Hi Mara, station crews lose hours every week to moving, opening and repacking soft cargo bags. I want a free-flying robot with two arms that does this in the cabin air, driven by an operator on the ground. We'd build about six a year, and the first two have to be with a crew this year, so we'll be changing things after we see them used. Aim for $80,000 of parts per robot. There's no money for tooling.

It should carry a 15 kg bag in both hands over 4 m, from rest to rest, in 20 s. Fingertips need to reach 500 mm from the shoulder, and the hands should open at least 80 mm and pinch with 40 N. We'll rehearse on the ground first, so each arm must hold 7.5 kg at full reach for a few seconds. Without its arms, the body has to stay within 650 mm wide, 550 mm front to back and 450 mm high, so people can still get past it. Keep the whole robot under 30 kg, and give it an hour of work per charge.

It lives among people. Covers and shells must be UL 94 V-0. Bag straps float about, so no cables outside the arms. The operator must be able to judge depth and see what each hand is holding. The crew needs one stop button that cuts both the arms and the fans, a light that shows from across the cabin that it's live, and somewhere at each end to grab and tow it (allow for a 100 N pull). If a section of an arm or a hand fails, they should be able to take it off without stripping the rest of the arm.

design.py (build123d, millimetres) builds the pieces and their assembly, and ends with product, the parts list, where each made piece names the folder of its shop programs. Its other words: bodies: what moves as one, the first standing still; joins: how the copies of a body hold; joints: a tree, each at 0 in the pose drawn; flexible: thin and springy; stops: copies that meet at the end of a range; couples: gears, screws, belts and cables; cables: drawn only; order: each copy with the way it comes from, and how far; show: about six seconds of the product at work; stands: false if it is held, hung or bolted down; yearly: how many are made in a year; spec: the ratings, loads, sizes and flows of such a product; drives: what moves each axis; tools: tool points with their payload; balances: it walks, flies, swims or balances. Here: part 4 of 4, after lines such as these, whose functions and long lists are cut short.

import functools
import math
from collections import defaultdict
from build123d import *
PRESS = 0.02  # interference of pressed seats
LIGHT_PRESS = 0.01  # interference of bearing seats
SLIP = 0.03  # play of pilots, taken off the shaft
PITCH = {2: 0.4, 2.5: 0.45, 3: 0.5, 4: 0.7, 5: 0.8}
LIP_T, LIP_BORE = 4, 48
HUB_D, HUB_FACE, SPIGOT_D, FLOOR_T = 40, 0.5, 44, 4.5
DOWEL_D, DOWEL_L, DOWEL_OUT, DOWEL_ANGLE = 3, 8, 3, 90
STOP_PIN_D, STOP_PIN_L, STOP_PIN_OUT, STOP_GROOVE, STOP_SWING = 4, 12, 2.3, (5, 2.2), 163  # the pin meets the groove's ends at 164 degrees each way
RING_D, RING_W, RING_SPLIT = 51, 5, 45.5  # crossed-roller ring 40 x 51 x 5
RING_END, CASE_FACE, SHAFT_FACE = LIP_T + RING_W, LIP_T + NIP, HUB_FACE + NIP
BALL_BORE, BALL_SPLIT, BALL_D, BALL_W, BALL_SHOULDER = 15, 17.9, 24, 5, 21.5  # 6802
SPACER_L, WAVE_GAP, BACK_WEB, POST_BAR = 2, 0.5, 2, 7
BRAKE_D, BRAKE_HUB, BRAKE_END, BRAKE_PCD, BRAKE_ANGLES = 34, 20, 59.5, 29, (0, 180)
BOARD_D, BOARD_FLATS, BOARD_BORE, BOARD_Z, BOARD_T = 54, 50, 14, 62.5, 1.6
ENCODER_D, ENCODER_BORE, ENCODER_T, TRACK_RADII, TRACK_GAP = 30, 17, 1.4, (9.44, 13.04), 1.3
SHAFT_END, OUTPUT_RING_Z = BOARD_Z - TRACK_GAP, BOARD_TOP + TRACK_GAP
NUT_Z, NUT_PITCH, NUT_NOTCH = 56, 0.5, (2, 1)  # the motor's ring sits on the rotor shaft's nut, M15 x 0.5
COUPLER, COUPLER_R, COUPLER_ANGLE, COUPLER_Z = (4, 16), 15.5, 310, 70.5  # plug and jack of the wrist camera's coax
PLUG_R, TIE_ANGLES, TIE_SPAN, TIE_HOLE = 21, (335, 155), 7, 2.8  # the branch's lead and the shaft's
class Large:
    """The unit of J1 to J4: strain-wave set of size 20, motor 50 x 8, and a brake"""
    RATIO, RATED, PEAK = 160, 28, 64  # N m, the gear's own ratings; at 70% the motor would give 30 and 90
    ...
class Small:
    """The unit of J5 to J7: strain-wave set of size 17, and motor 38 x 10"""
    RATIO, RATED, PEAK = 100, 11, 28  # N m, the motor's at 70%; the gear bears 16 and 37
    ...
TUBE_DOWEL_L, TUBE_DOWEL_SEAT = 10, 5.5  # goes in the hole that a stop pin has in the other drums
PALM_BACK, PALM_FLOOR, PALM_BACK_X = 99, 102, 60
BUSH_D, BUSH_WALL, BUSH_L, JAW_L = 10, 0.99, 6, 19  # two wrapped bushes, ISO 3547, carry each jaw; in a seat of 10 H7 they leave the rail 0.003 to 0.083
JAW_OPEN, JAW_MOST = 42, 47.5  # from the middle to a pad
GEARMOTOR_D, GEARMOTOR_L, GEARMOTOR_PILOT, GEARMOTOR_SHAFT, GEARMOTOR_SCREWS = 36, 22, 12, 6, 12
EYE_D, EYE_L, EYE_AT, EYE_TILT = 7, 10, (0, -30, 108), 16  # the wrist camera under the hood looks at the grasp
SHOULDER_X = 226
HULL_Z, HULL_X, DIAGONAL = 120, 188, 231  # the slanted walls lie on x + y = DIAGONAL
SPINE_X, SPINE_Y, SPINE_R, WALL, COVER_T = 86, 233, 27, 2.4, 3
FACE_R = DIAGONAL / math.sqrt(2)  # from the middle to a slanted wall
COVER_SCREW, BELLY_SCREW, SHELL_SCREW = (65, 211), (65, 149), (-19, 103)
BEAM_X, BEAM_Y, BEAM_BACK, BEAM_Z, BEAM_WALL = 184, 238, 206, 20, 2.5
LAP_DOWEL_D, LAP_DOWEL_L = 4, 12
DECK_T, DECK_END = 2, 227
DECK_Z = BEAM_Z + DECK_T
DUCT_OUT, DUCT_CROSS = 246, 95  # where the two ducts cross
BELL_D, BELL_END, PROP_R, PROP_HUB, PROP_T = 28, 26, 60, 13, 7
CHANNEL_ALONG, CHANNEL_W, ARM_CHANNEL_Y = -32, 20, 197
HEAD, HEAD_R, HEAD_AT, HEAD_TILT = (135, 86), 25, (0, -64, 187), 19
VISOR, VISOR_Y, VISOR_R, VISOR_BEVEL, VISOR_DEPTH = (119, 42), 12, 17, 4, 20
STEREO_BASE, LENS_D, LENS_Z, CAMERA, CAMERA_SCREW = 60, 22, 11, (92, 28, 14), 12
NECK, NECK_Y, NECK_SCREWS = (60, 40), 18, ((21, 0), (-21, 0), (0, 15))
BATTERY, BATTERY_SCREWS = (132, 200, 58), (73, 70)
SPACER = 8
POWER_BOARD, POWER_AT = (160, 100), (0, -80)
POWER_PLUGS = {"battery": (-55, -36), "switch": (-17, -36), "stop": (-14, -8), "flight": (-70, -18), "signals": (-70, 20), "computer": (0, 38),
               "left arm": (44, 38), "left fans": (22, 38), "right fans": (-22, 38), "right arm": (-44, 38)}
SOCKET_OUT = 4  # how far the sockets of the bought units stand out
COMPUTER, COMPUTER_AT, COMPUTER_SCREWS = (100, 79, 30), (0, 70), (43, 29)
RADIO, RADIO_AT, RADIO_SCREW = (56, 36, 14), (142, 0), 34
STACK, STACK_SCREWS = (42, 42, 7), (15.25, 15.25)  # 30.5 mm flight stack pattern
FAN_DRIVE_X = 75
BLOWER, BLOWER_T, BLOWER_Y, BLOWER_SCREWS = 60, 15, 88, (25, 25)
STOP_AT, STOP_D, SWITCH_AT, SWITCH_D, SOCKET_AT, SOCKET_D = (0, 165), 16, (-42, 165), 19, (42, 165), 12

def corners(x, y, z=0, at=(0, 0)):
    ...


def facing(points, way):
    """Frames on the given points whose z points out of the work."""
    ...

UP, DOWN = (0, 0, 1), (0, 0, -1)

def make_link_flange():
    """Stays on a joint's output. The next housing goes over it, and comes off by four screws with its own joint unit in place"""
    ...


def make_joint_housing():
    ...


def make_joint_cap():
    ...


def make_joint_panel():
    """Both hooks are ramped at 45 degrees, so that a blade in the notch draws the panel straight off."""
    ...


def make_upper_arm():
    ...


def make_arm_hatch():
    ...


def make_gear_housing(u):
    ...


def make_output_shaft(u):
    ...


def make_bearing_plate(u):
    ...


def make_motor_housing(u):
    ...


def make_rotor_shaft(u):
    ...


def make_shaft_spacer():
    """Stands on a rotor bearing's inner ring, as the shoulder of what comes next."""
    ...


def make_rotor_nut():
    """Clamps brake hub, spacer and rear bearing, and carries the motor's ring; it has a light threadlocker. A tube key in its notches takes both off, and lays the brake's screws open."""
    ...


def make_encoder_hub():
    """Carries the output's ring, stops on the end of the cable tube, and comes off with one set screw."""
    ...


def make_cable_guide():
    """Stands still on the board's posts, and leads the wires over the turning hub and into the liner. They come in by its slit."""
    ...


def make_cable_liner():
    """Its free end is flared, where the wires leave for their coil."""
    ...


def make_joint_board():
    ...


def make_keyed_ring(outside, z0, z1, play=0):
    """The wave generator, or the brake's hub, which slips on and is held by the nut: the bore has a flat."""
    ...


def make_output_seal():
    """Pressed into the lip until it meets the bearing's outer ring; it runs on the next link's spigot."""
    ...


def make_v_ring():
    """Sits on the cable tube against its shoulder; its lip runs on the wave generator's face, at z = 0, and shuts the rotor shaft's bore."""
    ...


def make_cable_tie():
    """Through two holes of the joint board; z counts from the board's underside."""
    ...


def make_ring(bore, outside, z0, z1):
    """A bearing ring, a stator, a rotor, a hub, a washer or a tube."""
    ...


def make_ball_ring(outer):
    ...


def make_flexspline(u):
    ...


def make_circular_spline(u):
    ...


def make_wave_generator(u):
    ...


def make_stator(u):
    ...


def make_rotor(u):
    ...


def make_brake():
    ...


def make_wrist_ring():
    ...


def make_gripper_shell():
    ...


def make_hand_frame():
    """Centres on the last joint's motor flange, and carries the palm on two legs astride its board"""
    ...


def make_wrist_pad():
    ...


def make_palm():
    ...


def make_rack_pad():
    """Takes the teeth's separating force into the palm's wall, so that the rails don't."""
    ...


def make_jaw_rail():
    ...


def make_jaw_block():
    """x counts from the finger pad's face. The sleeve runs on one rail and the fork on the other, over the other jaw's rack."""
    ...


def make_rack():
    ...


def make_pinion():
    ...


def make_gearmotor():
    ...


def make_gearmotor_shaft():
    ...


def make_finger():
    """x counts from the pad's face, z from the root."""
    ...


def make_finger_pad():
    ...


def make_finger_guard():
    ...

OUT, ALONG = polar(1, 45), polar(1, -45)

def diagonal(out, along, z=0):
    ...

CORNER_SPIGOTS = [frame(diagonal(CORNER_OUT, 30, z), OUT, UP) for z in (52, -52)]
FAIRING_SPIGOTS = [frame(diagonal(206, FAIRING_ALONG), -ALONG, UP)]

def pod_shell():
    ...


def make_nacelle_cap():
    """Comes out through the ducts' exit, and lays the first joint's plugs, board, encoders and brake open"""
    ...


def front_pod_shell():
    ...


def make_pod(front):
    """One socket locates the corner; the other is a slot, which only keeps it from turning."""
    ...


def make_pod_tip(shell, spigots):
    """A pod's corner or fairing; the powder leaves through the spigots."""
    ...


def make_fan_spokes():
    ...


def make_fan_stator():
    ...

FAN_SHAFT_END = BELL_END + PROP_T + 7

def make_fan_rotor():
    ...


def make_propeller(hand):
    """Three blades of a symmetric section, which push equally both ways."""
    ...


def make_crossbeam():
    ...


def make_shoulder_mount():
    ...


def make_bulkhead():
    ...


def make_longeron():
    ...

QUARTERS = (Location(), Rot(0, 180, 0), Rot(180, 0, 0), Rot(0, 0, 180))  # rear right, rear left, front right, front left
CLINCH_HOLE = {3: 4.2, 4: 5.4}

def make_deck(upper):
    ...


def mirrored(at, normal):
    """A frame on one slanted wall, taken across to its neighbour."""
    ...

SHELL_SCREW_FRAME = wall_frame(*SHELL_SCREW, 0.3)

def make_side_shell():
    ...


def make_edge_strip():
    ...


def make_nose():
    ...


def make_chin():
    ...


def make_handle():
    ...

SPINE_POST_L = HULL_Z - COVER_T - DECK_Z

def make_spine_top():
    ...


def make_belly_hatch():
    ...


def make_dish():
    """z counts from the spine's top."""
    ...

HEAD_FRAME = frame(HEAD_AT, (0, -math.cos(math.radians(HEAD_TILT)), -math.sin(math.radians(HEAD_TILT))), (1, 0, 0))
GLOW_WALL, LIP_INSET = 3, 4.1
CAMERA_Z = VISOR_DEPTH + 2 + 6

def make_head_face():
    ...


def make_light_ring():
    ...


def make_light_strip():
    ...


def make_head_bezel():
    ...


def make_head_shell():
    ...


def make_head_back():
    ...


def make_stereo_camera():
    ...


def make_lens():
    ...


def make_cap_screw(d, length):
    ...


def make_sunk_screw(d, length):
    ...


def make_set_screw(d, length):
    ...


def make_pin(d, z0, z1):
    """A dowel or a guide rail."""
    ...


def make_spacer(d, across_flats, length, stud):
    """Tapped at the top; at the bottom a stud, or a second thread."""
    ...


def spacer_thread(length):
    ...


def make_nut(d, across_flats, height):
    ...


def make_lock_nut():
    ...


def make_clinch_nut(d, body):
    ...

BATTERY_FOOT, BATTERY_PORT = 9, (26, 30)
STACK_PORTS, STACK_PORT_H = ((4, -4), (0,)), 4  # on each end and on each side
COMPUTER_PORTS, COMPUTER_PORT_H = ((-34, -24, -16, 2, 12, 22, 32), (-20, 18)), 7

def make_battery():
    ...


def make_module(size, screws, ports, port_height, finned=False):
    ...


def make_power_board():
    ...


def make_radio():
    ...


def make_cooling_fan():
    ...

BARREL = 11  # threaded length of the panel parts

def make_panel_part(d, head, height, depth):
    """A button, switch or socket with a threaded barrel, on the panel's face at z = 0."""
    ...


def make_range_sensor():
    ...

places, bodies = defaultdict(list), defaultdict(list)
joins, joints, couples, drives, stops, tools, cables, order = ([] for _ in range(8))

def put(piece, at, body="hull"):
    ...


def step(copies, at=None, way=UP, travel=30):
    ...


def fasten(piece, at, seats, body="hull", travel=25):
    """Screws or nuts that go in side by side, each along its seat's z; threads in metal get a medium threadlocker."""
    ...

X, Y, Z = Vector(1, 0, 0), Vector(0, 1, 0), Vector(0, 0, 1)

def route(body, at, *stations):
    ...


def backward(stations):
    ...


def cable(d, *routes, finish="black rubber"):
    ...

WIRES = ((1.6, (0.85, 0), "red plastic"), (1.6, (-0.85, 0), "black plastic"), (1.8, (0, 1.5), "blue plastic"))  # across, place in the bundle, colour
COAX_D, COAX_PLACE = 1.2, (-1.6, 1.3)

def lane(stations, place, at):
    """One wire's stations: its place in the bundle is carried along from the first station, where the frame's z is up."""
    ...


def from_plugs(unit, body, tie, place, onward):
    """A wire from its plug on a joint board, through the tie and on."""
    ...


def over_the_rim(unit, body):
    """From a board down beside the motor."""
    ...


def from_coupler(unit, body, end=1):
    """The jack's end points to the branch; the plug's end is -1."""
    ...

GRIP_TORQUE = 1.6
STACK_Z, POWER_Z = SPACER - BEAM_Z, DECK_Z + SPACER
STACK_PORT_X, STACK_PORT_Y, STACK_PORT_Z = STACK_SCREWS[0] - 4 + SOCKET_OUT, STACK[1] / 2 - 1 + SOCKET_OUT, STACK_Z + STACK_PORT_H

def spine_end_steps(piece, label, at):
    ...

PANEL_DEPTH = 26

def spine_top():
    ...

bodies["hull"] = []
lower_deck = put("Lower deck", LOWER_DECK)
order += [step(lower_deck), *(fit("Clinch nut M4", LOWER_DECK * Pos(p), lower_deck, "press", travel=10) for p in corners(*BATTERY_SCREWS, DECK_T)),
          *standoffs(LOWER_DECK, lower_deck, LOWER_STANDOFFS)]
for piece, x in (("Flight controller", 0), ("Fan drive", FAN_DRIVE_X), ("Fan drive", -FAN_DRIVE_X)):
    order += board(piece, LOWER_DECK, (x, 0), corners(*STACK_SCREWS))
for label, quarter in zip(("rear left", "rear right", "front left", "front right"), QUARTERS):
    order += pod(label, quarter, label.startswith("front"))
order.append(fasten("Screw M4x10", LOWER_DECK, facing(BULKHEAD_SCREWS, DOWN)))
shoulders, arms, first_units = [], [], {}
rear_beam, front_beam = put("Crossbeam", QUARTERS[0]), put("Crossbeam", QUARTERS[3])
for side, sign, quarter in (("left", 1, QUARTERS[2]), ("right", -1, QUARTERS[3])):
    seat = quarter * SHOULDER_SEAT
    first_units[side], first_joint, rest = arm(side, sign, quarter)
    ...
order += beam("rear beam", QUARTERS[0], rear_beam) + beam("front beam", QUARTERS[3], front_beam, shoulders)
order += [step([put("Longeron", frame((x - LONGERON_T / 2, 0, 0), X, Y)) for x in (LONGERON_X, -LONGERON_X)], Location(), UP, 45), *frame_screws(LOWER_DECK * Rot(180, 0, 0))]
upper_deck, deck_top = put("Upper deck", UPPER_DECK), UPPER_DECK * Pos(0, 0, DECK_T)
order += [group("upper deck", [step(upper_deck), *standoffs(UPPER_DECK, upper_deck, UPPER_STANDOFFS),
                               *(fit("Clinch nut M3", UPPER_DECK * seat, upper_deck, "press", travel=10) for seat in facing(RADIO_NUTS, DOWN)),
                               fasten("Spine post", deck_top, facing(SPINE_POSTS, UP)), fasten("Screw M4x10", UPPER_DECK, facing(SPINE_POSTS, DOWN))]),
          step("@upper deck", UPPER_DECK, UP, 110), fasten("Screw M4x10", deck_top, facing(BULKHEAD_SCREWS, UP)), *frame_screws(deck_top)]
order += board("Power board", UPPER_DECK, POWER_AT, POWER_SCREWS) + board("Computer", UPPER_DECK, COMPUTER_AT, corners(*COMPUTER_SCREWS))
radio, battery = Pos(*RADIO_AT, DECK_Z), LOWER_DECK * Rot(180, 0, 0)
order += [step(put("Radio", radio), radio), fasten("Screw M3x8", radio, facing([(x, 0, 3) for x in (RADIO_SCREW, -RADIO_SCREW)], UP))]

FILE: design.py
for piece, label, quarter in zip(("Nose", "Chin", "Chin", "Nose"), ("rear nose", "rear chin", "front chin", "front nose"), QUARTERS):
    order += spine_end_steps(piece, label, quarter)
for quarter in QUARTERS:
    order += [step(put("Side shell", quarter), quarter, UP, 125), *(fasten("Sunk screw M3x8", quarter, [seat]) for seat in (SHELL_SCREW_FRAME, mirrored(SHELL_SCREW_FRAME, Y)))]
belly = Rot(180, 0, 0) * Pos(0, 0, HULL_Z - COVER_T)
order += [step(put("Battery", battery), battery, UP, 110), fasten("Screw M4x16", battery, facing(corners(*BATTERY_SCREWS, BATTERY_FOOT), UP), travel=100),
          step(put("Belly hatch", belly), belly), fasten("Sunk screw M3x8", belly, facing(corners(*BELLY_SCREW, COVER_T), UP)), *spine_top(), *arms]


# ---------------------------------------------------------------- the hull's harness
# The plugs on the power board and the ties along the leads aren't drawn

def run(*stations):
    return route("hull", Location(), *stations)


def from_plug(name, beside=0, height=16):
    x, y = (a + b for a, b in zip(POWER_AT, POWER_PLUGS[name]))
    return run(((x + beside, y, POWER_Z + BOARD_T), Z), ((x + beside, y, POWER_Z + height), Z))


def service_loop(start, way, aside, radius, drift):
    """One loose turn that sets off along way and bends aside. Each lead to the spine's top has one, so that the top lifts by 150 with all
    plugged in, and a hand reaches sockets and fuses under it."""
    turns = [(k / 8, math.sin(k * math.pi / 4), math.cos(k * math.pi / 4)) for k in range(9)]
    return run(*[(Vector(start) + (way * sin + aside * (1 - cos)) * radius + drift * part, way * cos + aside * sin) for part, sin, cos in turns])


BATTERY_END, BATTERY_PORT_Z = BATTERY[1] / 2 + SOCKET_OUT, -DECK_Z - BATTERY_PORT[1]
WELL_X, WELL_Y, LOOM_Z = BATTERY_PORT[0], 146, 80  # the leads pass the decks in the wells, and the computer at the height of the loom
PORT_X, PORT_Y, PORT_Z = COMPUTER_SCREWS[0] - 4 + SOCKET_OUT, COMPUTER_AT[1] - COMPUTER[1] / 2 + 1 - SOCKET_OUT, POWER_Z + COMPUTER_PORT_H  # the computer's sockets
RIGHT_EYE_PORT, SUPPLY_PORT, _, FLIGHT_PORT, LIGHT_PORT, STEREO_PORT, LEFT_EYE_PORT = COMPUTER_PORTS[0]
RADIO_PORT, BLOWER_PORT = (COMPUTER_AT[1] + y for y in COMPUTER_PORTS[1])
PANEL_END = HULL_Z - PANEL_DEPTH

for pole, colour in ((1, "red plastic"), (-1, "black plastic")):
    x, well = POWER_PLUGS["battery"][0] + 3.6 * pole, 3.6 * pole - WELL_X
    cable(3.4, from_plug("battery", 3.6 * pole), run(((x + 14, -131, 68), (1, -1, 0)), ((well, -WELL_Y, 44), -Z), ((well, -WELL_Y, -28), -Z), ((well, -BATTERY_END, BATTERY_PORT_Z), Y)), finish=colour)
    x, y = SWITCH_AT[0] + 2.5 * pole, SWITCH_AT[1]
    cable(3.4, from_plug("switch", 3.6 * pole, 28), run(((x + 14, -84, LOOM_Z + 8), Y)), service_loop((x, -5, LOOM_Z + 12), Y, -X, 30 + 2.5 * pole, Z * -8),
          run(((x, y - 14, LOOM_Z), Y), ((x, y, PANEL_END), Z)), finish="red plastic")
cable(3.4, from_plug("stop", 0, 24), run(((-14, -62, LOOM_Z), Y)), service_loop((-14, -32, LOOM_Z + 2), Y, X, 26, Z * 6),
      run(((-14, 60, LOOM_Z - 4), Y), ((STOP_AT[0], STOP_AT[1] - 18, LOOM_Z - 4), Y), ((*STOP_AT, PANEL_END), Z)))
cable(4, run(((*SOCKET_AT, PANEL_END), -Z)), service_loop((SOCKET_AT[0], SOCKET_AT[1] + 12, 58), -Z, -X, 26, Y * -8),
      run(((WELL_X, WELL_Y + 8, 18), -Z), ((WELL_X, WELL_Y, -28), -Z), ((WELL_X, BATTERY_END, BATTERY_PORT_Z), -Y)))
cable(4, from_plug("computer"), run(((-6, -20, 66), Y), ((SUPPLY_PORT, 18, PORT_Z), Y), ((SUPPLY_PORT, PORT_Y, PORT_Z), Y)))
cable(2.4, from_plug("flight"), run(((-50, -60, 82), (1, 2, 0)), ((-6, 0, 30), -Z), ((-6, 0, STACK_Z + STACK[2]), -Z)))
cable(3, from_plug("signals"), run(((-42, -36, 66), (1, 1, 0)), ((-4, -10, 30), -Z), ((-4, -10, STACK_Z + STACK[2]), -Z)))
cable(2.4, run(((FLIGHT_PORT, 0, STACK_Z + STACK[2]), Z), ((FLIGHT_PORT, 0, DECK_Z), Z), ((FLIGHT_PORT, 15, PORT_Z), Y), ((FLIGHT_PORT, PORT_Y, PORT_Z), Y)))
cable(2.4, run(((PORT_X, RADIO_PORT, PORT_Z), X), ((RADIO_AT[0] - 36, RADIO_PORT, PORT_Z), X), ((RADIO_AT[0] - 14, RADIO[1] / 2, DECK_Z + 8), -Y)))
cable(2, run(((PORT_X, BLOWER_PORT, PORT_Z), X), ((PORT_X + 16, BLOWER_PORT, PORT_Z + 16), Z)), service_loop((PORT_X + 16, BLOWER_PORT, LOOM_Z), Z, X, 26, Y * -4),
      run(((BLOWER / 2, BLOWER_Y, HULL_Z - 11), -X)))
for d, port, x, y, in_head in ((3.5, STEREO_PORT, 5, 12, [((5, VISOR_Y, -CAMERA_Z - CAMERA[2]), Z)]),
                               (1.6, LIGHT_PORT, -5, 5, [((0, -25, -40), Z), ((0, -25, -12), Z), ((0, -32, -5), -Y), ((0, LIP_INSET - HEAD[1] / 2, -5), -Y)])):
    cable(d, run(((port, PORT_Y, PORT_Z), -Y), ((port, y, PORT_Z + 15), Z)), service_loop((port, y, LOOM_Z), Z, X, 27, Y * (d + 1.5)),
          run(((x, NECK_Y - 2, 112), Z), ((x, NECK_Y - 2, 168), Z)), route("hull", HEAD_FRAME, *in_head))
for side, k, quarter, eye_port in (("left", 1, QUARTERS[2], LEFT_EYE_PORT), ("right", -1, QUARTERS[3], RIGHT_EYE_PORT)):
    cable(2, run(((0, k * (BEAM_Y - BEAM_WALL - 4), 0), Y * -k), ((STACK_PORTS[0][0], k * STACK_PORT_Y, STACK_PORT_Z), Y * -k)))
    cable(2, run(((k * STACK_PORT_X, 0, STACK_PORT_Z), X * k), ((k * (FAN_DRIVE_X - STACK_PORT_X), 0, STACK_PORT_Z), X * k)))
    cable(4, from_plug(f"{side} fans"), run(((k * 46, -42, 72), X * k), ((k * 90, -42, 64), X * k), ((k * 114, -42, 40), -Z), ((k * 114, -42, 10), -Z), ((k * 114, -22, STACK_PORT_Z), Y),
                                            ((k * (FAN_DRIVE_X + STACK_PORT_X), 0, STACK_PORT_Z), X * -k)))
    unit, channel = first_units[side], diagonal(0, CHANNEL_ALONG + 6)
    to_hull = over_the_rim(unit, "hull") + route("hull", unit, ((30, 3, 50), (0.3, -0.6, -0.75)), ((41, 0, BEAM_Y - ARM_CHANNEL_Y), X))
    to_hull += route("hull", quarter, ((SHOULDER_X - 58, ARM_CHANNEL_Y, 0), -X), (channel + OUT * (DUCT_OUT - 3), -OUT), (channel + OUT * (FACE_R - 8), -OUT), ((86, 80, 0), -Y))
    to_hull += run(((k * 98, -56, 16), Z), ((k * 98, -56, 32), Z), ((k * 70, -48, 58), X * -k))
    for (d, place, colour), pin in zip(WIRES, (-4.5, 4.5, 0)):
        cable(d, from_plugs(unit, "hull", TIE_ANGLES[0], place, to_hull), backward(from_plug(f"{side} arm", pin, 12)), finish=colour)
    cable(COAX_D, run(((eye_port, PORT_Y, PORT_Z), -Y), ((k * 60, -20, 52), (k, -1, 0))), backward(from_coupler(unit, "hull") + lane(to_hull[:-1], COAX_PLACE, unit)))


def copies(piece, shape):
    return [at * shape for at in places[piece]]


if __name__ == "__main__":
    assembly = Compound(children=[
        *copies("Joint housing", make_joint_housing()),  # Joint housing
        *copies("Link flange", make_link_flange()),  # Link flange
        *copies("Joint cap", make_joint_cap()),  # Joint cap
        *copies("Joint panel", make_joint_panel()),  # Joint panel
        *copies("Upper arm", make_upper_arm()),  # Upper arm
        *copies("Arm hatch", make_arm_hatch()),  # Arm hatch
        *copies("Gear housing", make_gear_housing(Small)),  # Gear housing
        *copies("Large gear housing", make_gear_housing(Large)),  # Large gear housing
        *copies("Output shaft", make_output_shaft(Small)),  # Output shaft
        *copies("Large output shaft", make_output_shaft(Large)),  # Large output shaft
        *copies("Bearing plate", make_bearing_plate(Small)),  # Bearing plate
        *copies("Large bearing plate", make_bearing_plate(Large)),  # Large bearing plate
        *copies("Motor housing", make_motor_housing(Small)),  # Motor housing
        *copies("Large motor housing", make_motor_housing(Large)),  # Large motor housing
        *copies("Rotor shaft", make_rotor_shaft(Small)),  # Rotor shaft
        *copies("Large rotor shaft", make_rotor_shaft(Large)),  # Large rotor shaft
        *copies("Shaft spacer", make_shaft_spacer()),  # Shaft spacer
        *copies("Rotor nut", make_rotor_nut()),  # Rotor nut
        *copies("Encoder hub", make_encoder_hub()),  # Encoder hub
        *copies("Cable guide", make_cable_guide()),  # Cable guide
        *copies("Joint board", make_joint_board()),  # Joint board
        *copies("Wrist ring", make_wrist_ring()),  # Wrist ring
        *copies("Hand frame", make_hand_frame()),  # Hand frame
        *copies("Gripper shell", make_gripper_shell()),  # Gripper shell
        *copies("Wrist pad", make_wrist_pad()),  # Wrist pad
        *copies("Palm", make_palm()),  # Palm
        *copies("Jaw block", make_jaw_block()),  # Jaw block
        *copies("Rack", make_rack()),  # Rack
        *copies("Rack pad", make_rack_pad()),  # Rack pad
        *copies("Pinion", make_pinion()),  # Pinion
        *copies("Finger", make_finger()),  # Finger
        *copies("Finger pad", make_finger_pad()),  # Finger pad
        *copies("Finger guard", make_finger_guard()),  # Finger guard
        *copies("Front pod", make_pod(True)),  # Front pod
        *copies("Rear pod", make_pod(False)),  # Rear pod
        *copies("Front pod corner", make_pod_tip(front_pod_shell(), CORNER_SPIGOTS)),  # Front pod corner
        *copies("Rear pod corner", make_pod_tip(pod_shell(), CORNER_SPIGOTS)),  # Rear pod corner
        *copies("Pod fairing", make_pod_tip(pod_shell(), FAIRING_SPIGOTS)),  # Pod fairing
        *copies("Nacelle cap", make_nacelle_cap()),  # Nacelle cap
        *copies("Fan spokes", make_fan_spokes()),  # Fan spokes
        *copies("Crossbeam", make_crossbeam()),  # Crossbeam
        *copies("Shoulder mount", make_shoulder_mount()),  # Shoulder mount
        *copies("Bulkhead", make_bulkhead()),  # Bulkhead
        *copies("Longeron", make_longeron()),  # Longeron
        *copies("Upper deck", make_deck(True)),  # Upper deck
        *copies("Lower deck", make_deck(False)),  # Lower deck
        *copies("Power board", make_power_board()),  # Power board
        *copies("Side shell", make_side_shell()),  # Side shell
        *copies("Edge strip", make_edge_strip()),  # Edge strip
        *copies("Nose", make_nose()),  # Nose
        *copies("Chin", make_chin()),  # Chin
        *copies("Handle", make_handle()),  # Handle
        *copies("Spine top", make_spine_top()),  # Spine top
        *copies("Belly hatch", make_belly_hatch()),  # Belly hatch
        *copies("Dish", make_dish()),  # Dish
        *copies("Head face", make_head_face()),  # Head face
        *copies("Light ring", make_light_ring()),  # Light ring
        *copies("Head bezel", make_head_bezel()),  # Head bezel
        *copies("Head shell", make_head_shell()),  # Head shell
        *copies("Head back", make_head_back()),  # Head back
        *copies("Output bearing outer ring", make_ring(RING_SPLIT + 0.1, RING_D, LIP_T, RING_END)),  # Output bearing outer ring

        *copies("Output bearing inner ring", make_ring(HUB_D, RING_SPLIT, LIP_T, RING_END)),  # Output bearing inner ring
        *copies("Rotor bearing outer ring", make_ball_ring(True)),  # Rotor bearing outer ring
        *copies("Rotor bearing inner ring", make_ball_ring(False)),  # Rotor bearing inner ring
        *copies("Flexspline 100:1", make_flexspline(Small)),  # Flexspline 100:1
        *copies("Circular spline 100:1", make_circular_spline(Small)),  # Circular spline 100:1
        *copies("Wave generator 100:1", make_wave_generator(Small)),  # Wave generator 100:1
        *copies("Flexspline 160:1", make_flexspline(Large)),  # Flexspline 160:1
        *copies("Circular spline 160:1", make_circular_spline(Large)),  # Circular spline 160:1
        *copies("Wave generator 160:1", make_wave_generator(Large)),  # Wave generator 160:1
        *copies("Motor stator", make_stator(Small)),  # Motor stator
        *copies("Motor rotor", make_rotor(Small)),  # Motor rotor
        *copies("Large motor stator", make_stator(Large)),  # Large motor stator
        *copies("Large motor rotor", make_rotor(Large)),  # Large motor rotor
        *copies("Brake", make_brake()),  # Brake
        *copies("Brake hub", make_keyed_ring(BRAKE_HUB, Large.MOTOR_END, NUT_Z, LIGHT_PRESS + SLIP)),  # Brake hub
        *copies("Encoder ring", make_ring(ENCODER_BORE, ENCODER_D, 0, ENCODER_T)),  # Encoder ring
        *copies("Output seal", make_output_seal()),  # Output seal
        *copies("V-ring", make_v_ring()),  # V-ring
        *copies("Cable tie", make_cable_tie()),  # Cable tie
        *copies("Board post", make_spacer(2.5, 4, BOARD_Z - Large.MOTOR_END, 5)),  # Board post
        *copies("Short board post", make_spacer(2.5, 4, BOARD_Z - Small.MOTOR_END, 5)),  # Short board post
        *copies("Spine post", make_spacer(4, 7, SPINE_POST_L, 0)),  # Spine post
        *copies("Standoff", make_ring(3, CLINCH_HOLE[3], 0, DECK_T + SPACER)),  # Standoff
        *copies("Wave washer", make_ring(BALL_SHOULDER - 0.5, BALL_D - 0.2, 0, WAVE_GAP)),  # Wave washer
        *copies("Cable liner", make_cable_liner()),  # Cable liner
        *copies("Coax coupler", make_pin(COUPLER[0], -COUPLER[1] / 2, COUPLER[1] / 2)),  # Coax coupler
        *copies("Gripper motor", make_gearmotor()),  # Gripper motor
        *copies("Gripper motor shaft", make_gearmotor_shaft()),  # Gripper motor shaft
        *copies("Linear bush", make_ring(BUSH_D - 2 * BUSH_WALL, BUSH_D + PRESS, 0, BUSH_L)),  # Linear bush
        *copies("Jaw rail", make_jaw_rail()),  # Jaw rail
        *copies("Wrist camera", make_pin(EYE_D, -EYE_L, 0)),  # Wrist camera
        *copies("Fan motor", make_fan_stator()),  # Fan motor
        *copies("Fan motor bell", make_fan_rotor()),  # Fan motor bell
        *copies("Right-hand propeller", make_propeller(1)),  # Right-hand propeller
        *copies("Left-hand propeller", make_propeller(-1)),  # Left-hand propeller
        *copies("Propeller nut", make_lock_nut()),  # Propeller nut
        *copies("Battery", make_battery()),  # Battery
        *copies("Computer", make_module(COMPUTER, COMPUTER_SCREWS, COMPUTER_PORTS, COMPUTER_PORT_H, True)),  # Computer
        *copies("Flight controller", make_module(STACK, STACK_SCREWS, STACK_PORTS, STACK_PORT_H)),  # Flight controller
        *copies("Fan drive", make_module(STACK, STACK_SCREWS, STACK_PORTS, STACK_PORT_H)),  # Fan drive
        *copies("Radio", make_radio()),  # Radio
        *copies("Cooling fan", make_cooling_fan()),  # Cooling fan
        *copies("Stop button", make_panel_part(STOP_D, 29, 18, PANEL_DEPTH)),  # Stop button
        *copies("Main switch", make_panel_part(SWITCH_D, 15, 4, PANEL_DEPTH)),  # Main switch
        *copies("Charge socket", make_panel_part(SOCKET_D, 12, 6, PANEL_DEPTH)),  # Charge socket
        *copies("Panel nut M16", make_nut(STOP_D, 19, 3)),  # Panel nut M16
        *copies("Panel nut M19", make_nut(SWITCH_D, 22, 3)),  # Panel nut M19
        *copies("Panel nut M12", make_nut(SOCKET_D, 15, 3)),  # Panel nut M12
        *copies("Range sensor", make_range_sensor()),  # Range sensor
        *copies("Stereo camera", make_stereo_camera()),  # Stereo camera
        *copies("Lens", make_lens()),  # Lens
        *copies("Light strip", make_light_strip()),  # Light strip
        *copies("Dowel", make_pin(DOWEL_D, 0, DOWEL_L)),  # Dowel
        *copies("Spline dowel", make_pin(DOWEL_D, 0, Large.DOWEL_L)),  # Spline dowel
        *copies("Arm dowel", make_pin(STOP_PIN_D, 0, TUBE_DOWEL_L)),  # Arm dowel
        *copies("Stop pin", make_pin(STOP_PIN_D, 0, STOP_PIN_L)),  # Stop pin
        *copies("Lap dowel", make_pin(LAP_DOWEL_D, 0, LAP_DOWEL_L)),  # Lap dowel
        *copies("Set screw M2x3", make_set_screw(2, 3)),  # Set screw M2x3
        *copies("Insert M3", make_ring(3, 4, -6, 0)),  # Insert M3
        *copies("Insert M4", make_ring(4, 5, -8, 0)),  # Insert M4
        *copies("Clinch nut M3", make_clinch_nut(3, 6.3)),  # Clinch nut M3
        *copies("Clinch nut M4", make_clinch_nut(4, 7.9)),  # Clinch nut M4
        *copies("Screw M2x8", make_cap_screw(2, 8)),  # Screw M2x8
        *copies("Screw M2.5x12", make_cap_screw(2.5, 12)),  # Screw M2.5x12
        *copies("Screw M3x8", make_cap_screw(3, 8)),  # Screw M3x8
        *copies("Screw M3x10", make_cap_screw(3, 10)),  # Screw M3x10
        *copies("Screw M3x12", make_cap_screw(3, 12)),  # Screw M3x12
        *copies("Screw M3x16", make_cap_screw(3, 16)),  # Screw M3x16
        *copies("Screw M3x20", make_cap_screw(3, 20)),  # Screw M3x20
        *copies("Screw M4x10", make_cap_screw(4, 10)),  # Screw M4x10
        *copies("Screw M4x12", make_cap_screw(4, 12)),  # Screw M4x12
        *copies("Screw M4x16", make_cap_screw(4, 16)),  # Screw M4x16
        *copies("Screw M5x20", make_cap_screw(5, 20)),  # Screw M5x20
        *copies("Sunk screw M2x6", make_sunk_screw(2, 6)),  # Sunk screw M2x6
        *copies("Sunk screw M3x8", make_sunk_screw(3, 8)),  # Sunk screw M3x8
        *copies("Sunk screw M3x10", make_sunk_screw(3, 10)),  # Sunk screw M3x10
        *copies("Sunk screw M3x20", make_sunk_screw(3, 20)),  # Sunk screw M3x20
        *copies("Sunk screw M4x12", make_sunk_screw(4, 12)),  # Sunk screw M4x12
    ])


def made(folder, material, finish):
    return {"folder": folder, "material": material, "finish": finish}


def bought(name, finish, grams, threads=()):
    return {"bought": name, "finish": finish, "grams": grams, **({"threads": threads} if threads else {})}


def thread(male, d, start, length, pitch=None):
    return {"male": male, "d": d, "pitch": pitch or PITCH[d], "from": list(start), "to": [start[0], start[1], start[2] + length]}


def spacer(d, length, stud, grams):
    ends = [thread(False, d, (0, 0, length), -spacer_thread(length)), thread(bool(stud), d, (0, 0, 0), -stud or spacer_thread(length))]
    return bought(f"hexagon spacer M{d} x {length:g}, aluminium", "aluminium", grams, ends)


GRAPHITE, SLATE, PEWTER, ANODISED, BRIGHT = "#353338 anodised", "#48464c plastic", "#5a575e anodised", "#1d1c20 anodised", "aluminium"
BLACK, WHITE, WHITE_PAINT, ORANGE = "#1d1c20 plastic", "#e6e4ea plastic", "#e6e4ea paint", "#e8941c plastic"
SMALL_REDUCER = "strain wave reducer set, size 17 short, 100:1, 16 N m rated, 37 N m peak"
LARGE_REDUCER = "strain wave reducer set, size 20 short, 160:1, 28 N m rated, 64 N m peak"
CROSSED_ROLLER = "crossed-roller bearing 40 x 51 x 5"
SMALL_MOTOR = "frameless brushless motor 38 x 10, 24 V 30 W, wound for 0.1 N m/A, 0.17 N m rated, 0.42 N m peak"
LARGE_MOTOR = "frameless brushless motor 50 x 8, 24 V 45 W, wound for 0.12 N m/A, 0.27 N m rated, 0.8 N m peak"
BRAKE = "spring-applied brake 34 x 7, 24 V 3 W, 0.12 N m"
GEARMOTOR = "geared servo motor 36 x 22 with encoder and CAN driver, 24 V 10 W, 1.6 N m rated, 2.2 N m peak, 60 rpm"
FAN_MOTOR = "brushless outrunner motor 2206 on a three-arm mount, 24 V 25 W, 450 rpm/V"
STEREO_CAMERA = "stereo camera module, 60 mm base, 5 V 2 W"
ROTOR_THREAD = thread(True, BALL_BORE, (0, 0, SHAFT_END), NUT_Z - 0.5 - SHAFT_END, NUT_PITCH)


def both(**moves):
    return {f"{side} {joint}": value for side in ("left", "right") for joint, value in moves.items()}


def fans(turns):
    return {joint["name"]: 360 * turns * (1 if "upper" in joint["name"] else -1) for joint in joints if joint["name"].endswith("fan")}


product = {
    "name": "Free-flying two-arm cabin robot",
    "yearly": 6,
    # Every PA12 piece is sintered from the halogen-free, flame-retardant powder (PA 2210 FR, UL 94 V-0), which the shop lists as plain PA12
    "pieces": {
        "Joint housing": made("joint_housing", "aluminium 7075-T6", GRAPHITE),
        "Link flange": made("link_flange", "aluminium 7075-T6", GRAPHITE),
        "Joint cap": made("joint_cap", "PA12", SLATE),
        "Joint panel": made("joint_panel", "PA12", SLATE),
        "Upper arm": made("upper_arm", "aluminium 7075-T6", GRAPHITE),
        "Arm hatch": made("arm_hatch", "PA12", SLATE),
        "Gear housing": made("gear_housing", "aluminium 7075-T6", BRIGHT),
        "Output shaft": made("output_shaft", "aluminium 7075-T6", BRIGHT),
        "Bearing plate": made("bearing_plate", "aluminium 7075-T6", BRIGHT),
        "Motor housing": made("motor_housing", "aluminium 7075-T6", BRIGHT),
        "Rotor shaft": {**made("rotor_shaft", "aluminium 7075-T6", BRIGHT), "threads": [ROTOR_THREAD]},
        "Large gear housing": made("large_gear_housing", "aluminium 7075-T6", BRIGHT),
        "Large output shaft": made("large_output_shaft", "aluminium 7075-T6", BRIGHT),
        "Large bearing plate": made("large_bearing_plate", "aluminium 7075-T6", BRIGHT),
        "Large motor housing": made("large_motor_housing", "aluminium 7075-T6", BRIGHT),
        "Large rotor shaft": {**made("large_rotor_shaft", "aluminium 7075-T6", BRIGHT), "threads": [ROTOR_THREAD]},
        "Shaft spacer": made("shaft_spacer", "stainless steel 303", "stainless steel"),
        "Rotor nut": {**made("rotor_nut", "stainless steel 303", "stainless steel"), "threads": [thread(False, BALL_BORE, (0, 0, SHAFT_END), NUT_Z - SHAFT_END, NUT_PITCH)]},
        "Encoder hub": made("encoder_hub", "aluminium 7075-T6", BRIGHT),
        "Cable guide": made("cable_guide", "PA12", BLACK),
        "Joint board": made("joint_board", "FR4", "green plastic"),
        "Wrist ring": made("wrist_ring", "aluminium 7075-T6", GRAPHITE),
        "Hand frame": made("hand_frame", "aluminium 7075-T6", BRIGHT),
        "Gripper shell": made("gripper_shell", "PA12", SLATE),
        "Wrist pad": made("wrist_pad", "PA12", ORANGE),
        "Palm": made("palm", "aluminium 6061-T6", ANODISED),
        "Jaw block": made("jaw_block", "aluminium 7075-T6", ANODISED),
        "Rack": made("rack", "alloy steel 42CrMo4", "blackened steel"),
        "Rack pad": made("rack_pad", "acetal (POM)", BLACK),
        "Pinion": made("pinion", "alloy steel 42CrMo4", "blackened steel"),
        "Finger": made("finger", "aluminium 6061-T6", PEWTER),
        "Finger pad": made("finger_pad", "rubber EPDM", "black rubber"),
        "Finger guard": made("finger_guard", "PA12", SLATE),
        "Front pod": made("front_pod", "PA12", BLACK),
        "Rear pod": made("rear_pod", "PA12", BLACK),
        "Front pod corner": made("front_pod_corner", "PA12", BLACK),
        "Rear pod corner": made("rear_pod_corner", "PA12", BLACK),
        "Pod fairing": made("pod_fairing", "PA12", BLACK),
        "Nacelle cap": made("nacelle_cap", "PA12", BLACK),
        "Fan spokes": made("fan_spokes", "aluminium 6061-T6", ANODISED),
        "Crossbeam": made("crossbeam", "aluminium 6061-T6", ANODISED),
        "Shoulder mount": made("shoulder_mount", "aluminium 7075-T6", ANODISED),
        "Bulkhead": made("bulkhead", "aluminium 6061-T6", BRIGHT),
        "Longeron": made("longeron", "aluminium 6061-T6", BRIGHT),
        "Upper deck": made("upper_deck", "aluminium 6061-T6", BRIGHT),
        "Lower deck": made("lower_deck", "aluminium 6061-T6", BRIGHT),
        "Power board": made("power_board", "FR4", "green plastic"),
        "Side shell": made("side_shell", "PA12", WHITE),
        "Edge strip": made("edge_strip", "ABS V0", ORANGE),
        "Nose": made("nose", "PA12", WHITE),
        "Chin": made("chin", "PA12", WHITE),
        "Handle": made("handle", "aluminium 6061-T6", ANODISED),
        "Spine top": made("spine_top", "aluminium 6061-T6", WHITE_PAINT),
        "Belly hatch": made("belly_hatch", "ABS V0", WHITE),
        "Dish": made("dish", "PA12", WHITE),
        "Head face": made("head_face", "PA12", BLACK),
        "Light ring": made("light_ring", "PC V0", "white plastic"),
        "Head bezel": made("head_bezel", "PA12", BLACK),
        "Head shell": made("head_shell", "PA12", WHITE),
        "Head back": made("head_back", "PA12", BLACK),
        "Output bearing outer ring": bought(CROSSED_ROLLER, "steel", 17),
        "Output bearing inner ring": bought(CROSSED_ROLLER, "steel", 15),
        "Rotor bearing outer ring": {"bought": "BEARING 6802"},
        "Rotor bearing inner ring": {"bought": "BEARING 6802"},
        "Flexspline 100:1": bought(SMALL_REDUCER, "steel", 16),
        "Circular spline 100:1": bought(SMALL_REDUCER, "steel", 48),
        "Wave generator 100:1": bought(SMALL_REDUCER, "steel", 36),
        "Flexspline 160:1": bought(LARGE_REDUCER, "steel", 18),
        "Circular spline 160:1": bought(LARGE_REDUCER, "steel", 76),
        "Wave generator 160:1": bought(LARGE_REDUCER, "steel", 42),
        "Motor stator": bought(SMALL_MOTOR, "copper", 62),
        "Motor rotor": bought(SMALL_MOTOR, "steel", 15),
        "Large motor stator": bought(LARGE_MOTOR, "copper", 70),
        "Large motor rotor": bought(LARGE_MOTOR, "steel", 16),
        "Brake": bought(BRAKE, "blackened steel", 28),
        "Brake hub": bought(BRAKE, "steel", 3.8),
        "Encoder ring": bought("magnetic nonius ring 30 x 17 on a steel disc, axial tracks of 32 and 31 pole pairs", "blackened steel", 4),
        "Output seal": {**bought("rotary lip seal 44 x 48 x 3", "black rubber", 1), "material": "rubber FKM"},
        "V-ring": {**bought("V-ring seal 12 A", "black rubber", 0.6), "material": "rubber FKM"},
        "Cable tie": {**bought("cable tie 2.4 mm, nylon", "black plastic", 0.1), "flexible": True},
        "Board post": spacer(2.5, BOARD_Z - Large.MOTOR_END, 5, 0.5),
        "Short board post": spacer(2.5, BOARD_Z - Small.MOTOR_END, 5, 0.4),
        "Spine post": spacer(4, SPINE_POST_L, 0, 10),
        "Standoff": {"bought": "STANDOFF M3x10"},
        "Wave washer": bought("wave spring washer 23.8 x 21, free height 1.5, 15 N as fitted", "steel", 0.3),
        "Cable liner": bought("nylon tube 10 x 9 with one end flared, as a cable bush", "white plastic", 1.2),
        "Coax coupler": bought("MMCX in-line plug and jack for 1.2 mm coax, mated", "brass", 1.3),
        "Gripper motor": bought(GEARMOTOR, "steel", 85, [thread(False, 3, (x, 0, PALM_BACK), -7) for x in (GEARMOTOR_SCREWS, -GEARMOTOR_SCREWS)]),
        "Gripper motor shaft": bought(GEARMOTOR, "steel", 5),
        "Linear bush": bought("PTFE-lined wrapped bush 8 x 10 x 6, ISO 3547", "steel", 1.3),
        "Jaw rail": bought("ground stainless hollow shaft 8 f7 x 4, black nitrided", "blackened steel", 41),
        "Wrist camera": bought("camera module 7 mm, 720p, 90 degrees, video and 5 V 0.6 W on one coax", "black plastic", 2),
        "Fan motor": bought(FAN_MOTOR, "blackened steel", 17),
        "Fan motor bell": bought(FAN_MOTOR, ANODISED, 13, [thread(True, 5, (0, 0, -BELL_END - 5), 5 + BELL_END - FAN_SHAFT_END)]),
        "Right-hand propeller": bought("reversible propeller 120 mm, three blades, right hand", BLACK, 5),
        "Left-hand propeller": bought("reversible propeller 120 mm, three blades, left hand", BLACK, 5),
        "Propeller nut": {"bought": "ISO7040 M5"},
        "Battery": bought("lithium-ion battery 25.2 V 10 Ah (7S3P) in a metal case, with protection, cell monitor and thermistor", "aluminium", 2400),
        "Computer": bought("computer module with carrier board (two CAN buses, two coax camera inputs) and heat sink, 9 to 36 V 15 W", "aluminium", 180),
        "Flight controller": bought("flight controller with inertial unit, 12 to 36 V 2 W", "blue plastic", 12),
        "Fan drive": bought("four-channel reversing brushless driver with motor sockets, 12 to 34 V, 4 x 10 A", "black plastic", 16),
        "Radio": bought("wireless module with antenna, 5 V 2 W", "aluminium", 40),
        "Cooling fan": bought("fan 60 x 15, 5 V 1 W", "black plastic", 35),
        "Stop button": bought("emergency stop switch 16 mm, two break contacts, 30 V 3 A", "red plastic", 22, [thread(True, STOP_D, (0, 0, 0), -BARREL, 1)]),
        "Main switch": bought("main switch 19 mm, latching, 30 V 20 A", "black plastic", 24, [thread(True, SWITCH_D, (0, 0, 0), -BARREL, 1)]),
        "Charge socket": bought("keyed charge socket M12, 30 V 5 A", "stainless steel", 14, [thread(True, SOCKET_D, (0, 0, 0), -BARREL, 1)]),
        "Panel nut M16": bought("panel nut M16 x 1", "steel", 2, [thread(False, STOP_D, (0, 0, 0), 3, 1)]),
        "Panel nut M19": bought("panel nut M19 x 1", "steel", 3, [thread(False, SWITCH_D, (0, 0, 0), 3, 1)]),
        "Panel nut M12": bought("panel nut M12 x 1", "steel", 2, [thread(False, SOCKET_D, (0, 0, 0), 3, 1)]),
        "Range sensor": bought("time-of-flight range sensor module, 5 V 0.1 W", "black plastic", 2),
        "Stereo camera": bought(STEREO_CAMERA, "black plastic", 60),
        "Lens": bought(STEREO_CAMERA, "#55555c paint", 1),
        "Light strip": {**bought("LED strip 5 mm, 5 V 1.5 W", "white plastic", 4), "flexible": True},
        "Dowel": {"bought": "ISO2338 3x8"},
        "Spline dowel": {"bought": "ISO2338 3x14"},
        "Arm dowel": {"bought": "ISO2338 4x10"},
        "Stop pin": bought("hardened dowel pin 4 x 12, ISO 8734", "steel", 1.2),
        "Lap dowel": {"bought": "ISO2338 4x12"},
        "Set screw M2x3": {"bought": "ISO4026 M2x3"},
        "Insert M3": {"bought": "INSERT M3x6"},
        "Insert M4": {"bought": "INSERT M4x8"},
        "Clinch nut M3": {"bought": "CLINCH M3"},
        "Clinch nut M4": {"bought": "CLINCH M4"},
        "Screw M2x8": {"bought": "ISO4762 M2x8"},
        "Screw M2.5x12": {"bought": "ISO4762 M2.5x12"},
        "Screw M3x8": {"bought": "ISO4762 M3x8"},
        "Screw M3x10": {"bought": "ISO4762 M3x10"},
        "Screw M3x12": {"bought": "ISO4762 M3x12"},
        "Screw M3x16": {"bought": "ISO4762 M3x16"},
        "Screw M3x20": {"bought": "ISO4762 M3x20"},
        "Screw M4x10": {"bought": "ISO4762 M4x10"},
        "Screw M4x12": {"bought": "ISO4762 M4x12"},
        "Screw M4x16": {"bought": "ISO4762 M4x16"},
        "Screw M5x20": {"bought": "ISO4762 M5x20"},
        "Sunk screw M2x6": {"bought": "ISO10642 M2x6", "finish": "blackened steel"},
        "Sunk screw M3x8": {"bought": "ISO10642 M3x8", "finish": "blackened steel"},
        "Sunk screw M3x10": {"bought": "ISO10642 M3x10", "finish": "blackened steel"},
        "Sunk screw M3x20": {"bought": "ISO10642 M3x20", "finish": "blackened steel"},
        "Sunk screw M4x12": {"bought": "ISO10642 M4x12", "finish": "blackened steel"},
    },
    "bodies": dict(bodies), "joins": joins, "joints": joints, "couples": couples, "stops": stops, "drives": drives, "tools": tools, "order": order,
    # Rails: battery 25.2 V (29.4 V charged), 20 A fuse, main switch; from there, on the power board,
    #   logic, 3 A fuse: computer (15 W), flight controller (2 W) and 12 V for the stop circuit, which stay on after a stop;
    #   drives, 13 A at most, through one relay (each breaks 16 A at 30 V DC), and then through a second for the arms' rail (5 A each arm) and a
    #   third for the fans' rail (5 A each fan drive). An electronic fuse for each rail (1.5 A, 0.15 ohm) ramps it up in 0.2 s before its relay closes.
    #   A chopper loads either rail with 10 ohm above 31 V, so that braking never lifts it to the fan drives' 34 V. A thermal fuse lies on its resistor.
    #   5 V, 2 A from the computer: stereo camera, wrist cameras, light strip, radio and cooling fan; 5 V from the flight controller: two range sensors.
    #   5 V and 3.3 V from each joint board's converter: its angle sensors, controller and inertial sensor.
    # Stop: one break contact of the button cuts the first relay's coil, the other those of the rails' relays, and each clears its latch, so that
    #   releasing the button starts nothing. The rails are then apart, and coasting fans can't feed the arms: the joint boards switch off under 16 V,
    #   within 15 ms, and the brakes close. The flight controller reads both contacts, the chopper and the voltage behind each relay, finds a
    #   welded one or a faulty chopper, precharges the rails, and sets or clears the latches.
    #   The wrists have no brakes: the gears' own drag (2 N m) stops the slow bag within a few degrees.
    # Arms: one lead (24 V on 0.5 mm2, CAN) runs from the power board to J1 and on from board to board through the hollow shafts, to the gripper's
    #   servo. Each bus is terminated on the power board and on J7's board, and each board has a crystal. A coax takes each wrist camera to the computer,
    #   with a coupler at every joint.
    #   Each joint board has the motor's three-phase bridge (8 A peak, each phase measured; its own lead), the brake's fuse and transistor
    #   (J1 to J4, red lead; the brakes close without power), the sensor of the motor's encoder ring underneath and that of the output's on top.
    #   With the gears at 70%, 64 N m at J1 to J4 takes 4.8 A at the crest of a phase (3.4 A rms), and 28 N m at the wrist 4 A (2.8 A rms).
    #   The bridges chop, so that the supply gives only the power: the controller slows the joints to hold a whole arm to 4.5 A.
    #   Each brake holds 19 N m at its joint, and the gear's drag on top.
    # Fans: each fan drive runs the four motors of its side (0.5 A each) by plugged leads along a spoke, and is commanded by the flight controller.
    #   Together they give all six freedoms: 3 N forward, and 0.45 N m about the weakest axis. The ducts have no guards.
    #   While they hold the hull still, the controller keeps the arms' reaction under 0.4 N m: the 15 kg bag at full reach takes 8 s for a
    #   quarter turn. The joints' full torque works between the two hands, against a handrail that one of them holds, and in tests on the
    #   ground, where an arm holds its 7.5 kg briefly at full reach.
    # Charging: the socket's lead goes to the battery's own protection and cell monitor.
    "cables": cables,
    "balances": True, "stands": False,
    "show": [
        {"move": {**both(J1=15, J2=40, J3=-20, J4=-50, J5=30, J6=15), **fans(3)}, "seconds": 1.5},
        {"move": {**both(J1=-10, J2=55, J3=-10, J4=-70, J5=45, J6=35, J7=80), **fans(6)}, "seconds": 1.2},
        {"move": {**both(grip=290), **fans(8)}, "light": True, "seconds": 0.8},
        {"move": {**both(J1=20, J2=15, J3=-15, J4=10, J5=10, J6=-25, J7=-30), **fans(11)}, "seconds": 1.5},
        {"move": {**both(J1=0, J2=0, J3=0, J4=0, J5=0, J6=0, J7=0, grip=0), **fans(14)}, "seconds": 1.2},
    ],
    "spec": {"grams": 20500, "volts": 25.2,
             "work": [{"drive": "left grip", "by": "motor", "out": "left jaw A", "travel": JAW_MOST, "newtons": 40, "rated": 1000 * GRIP_TORQUE}]},
}
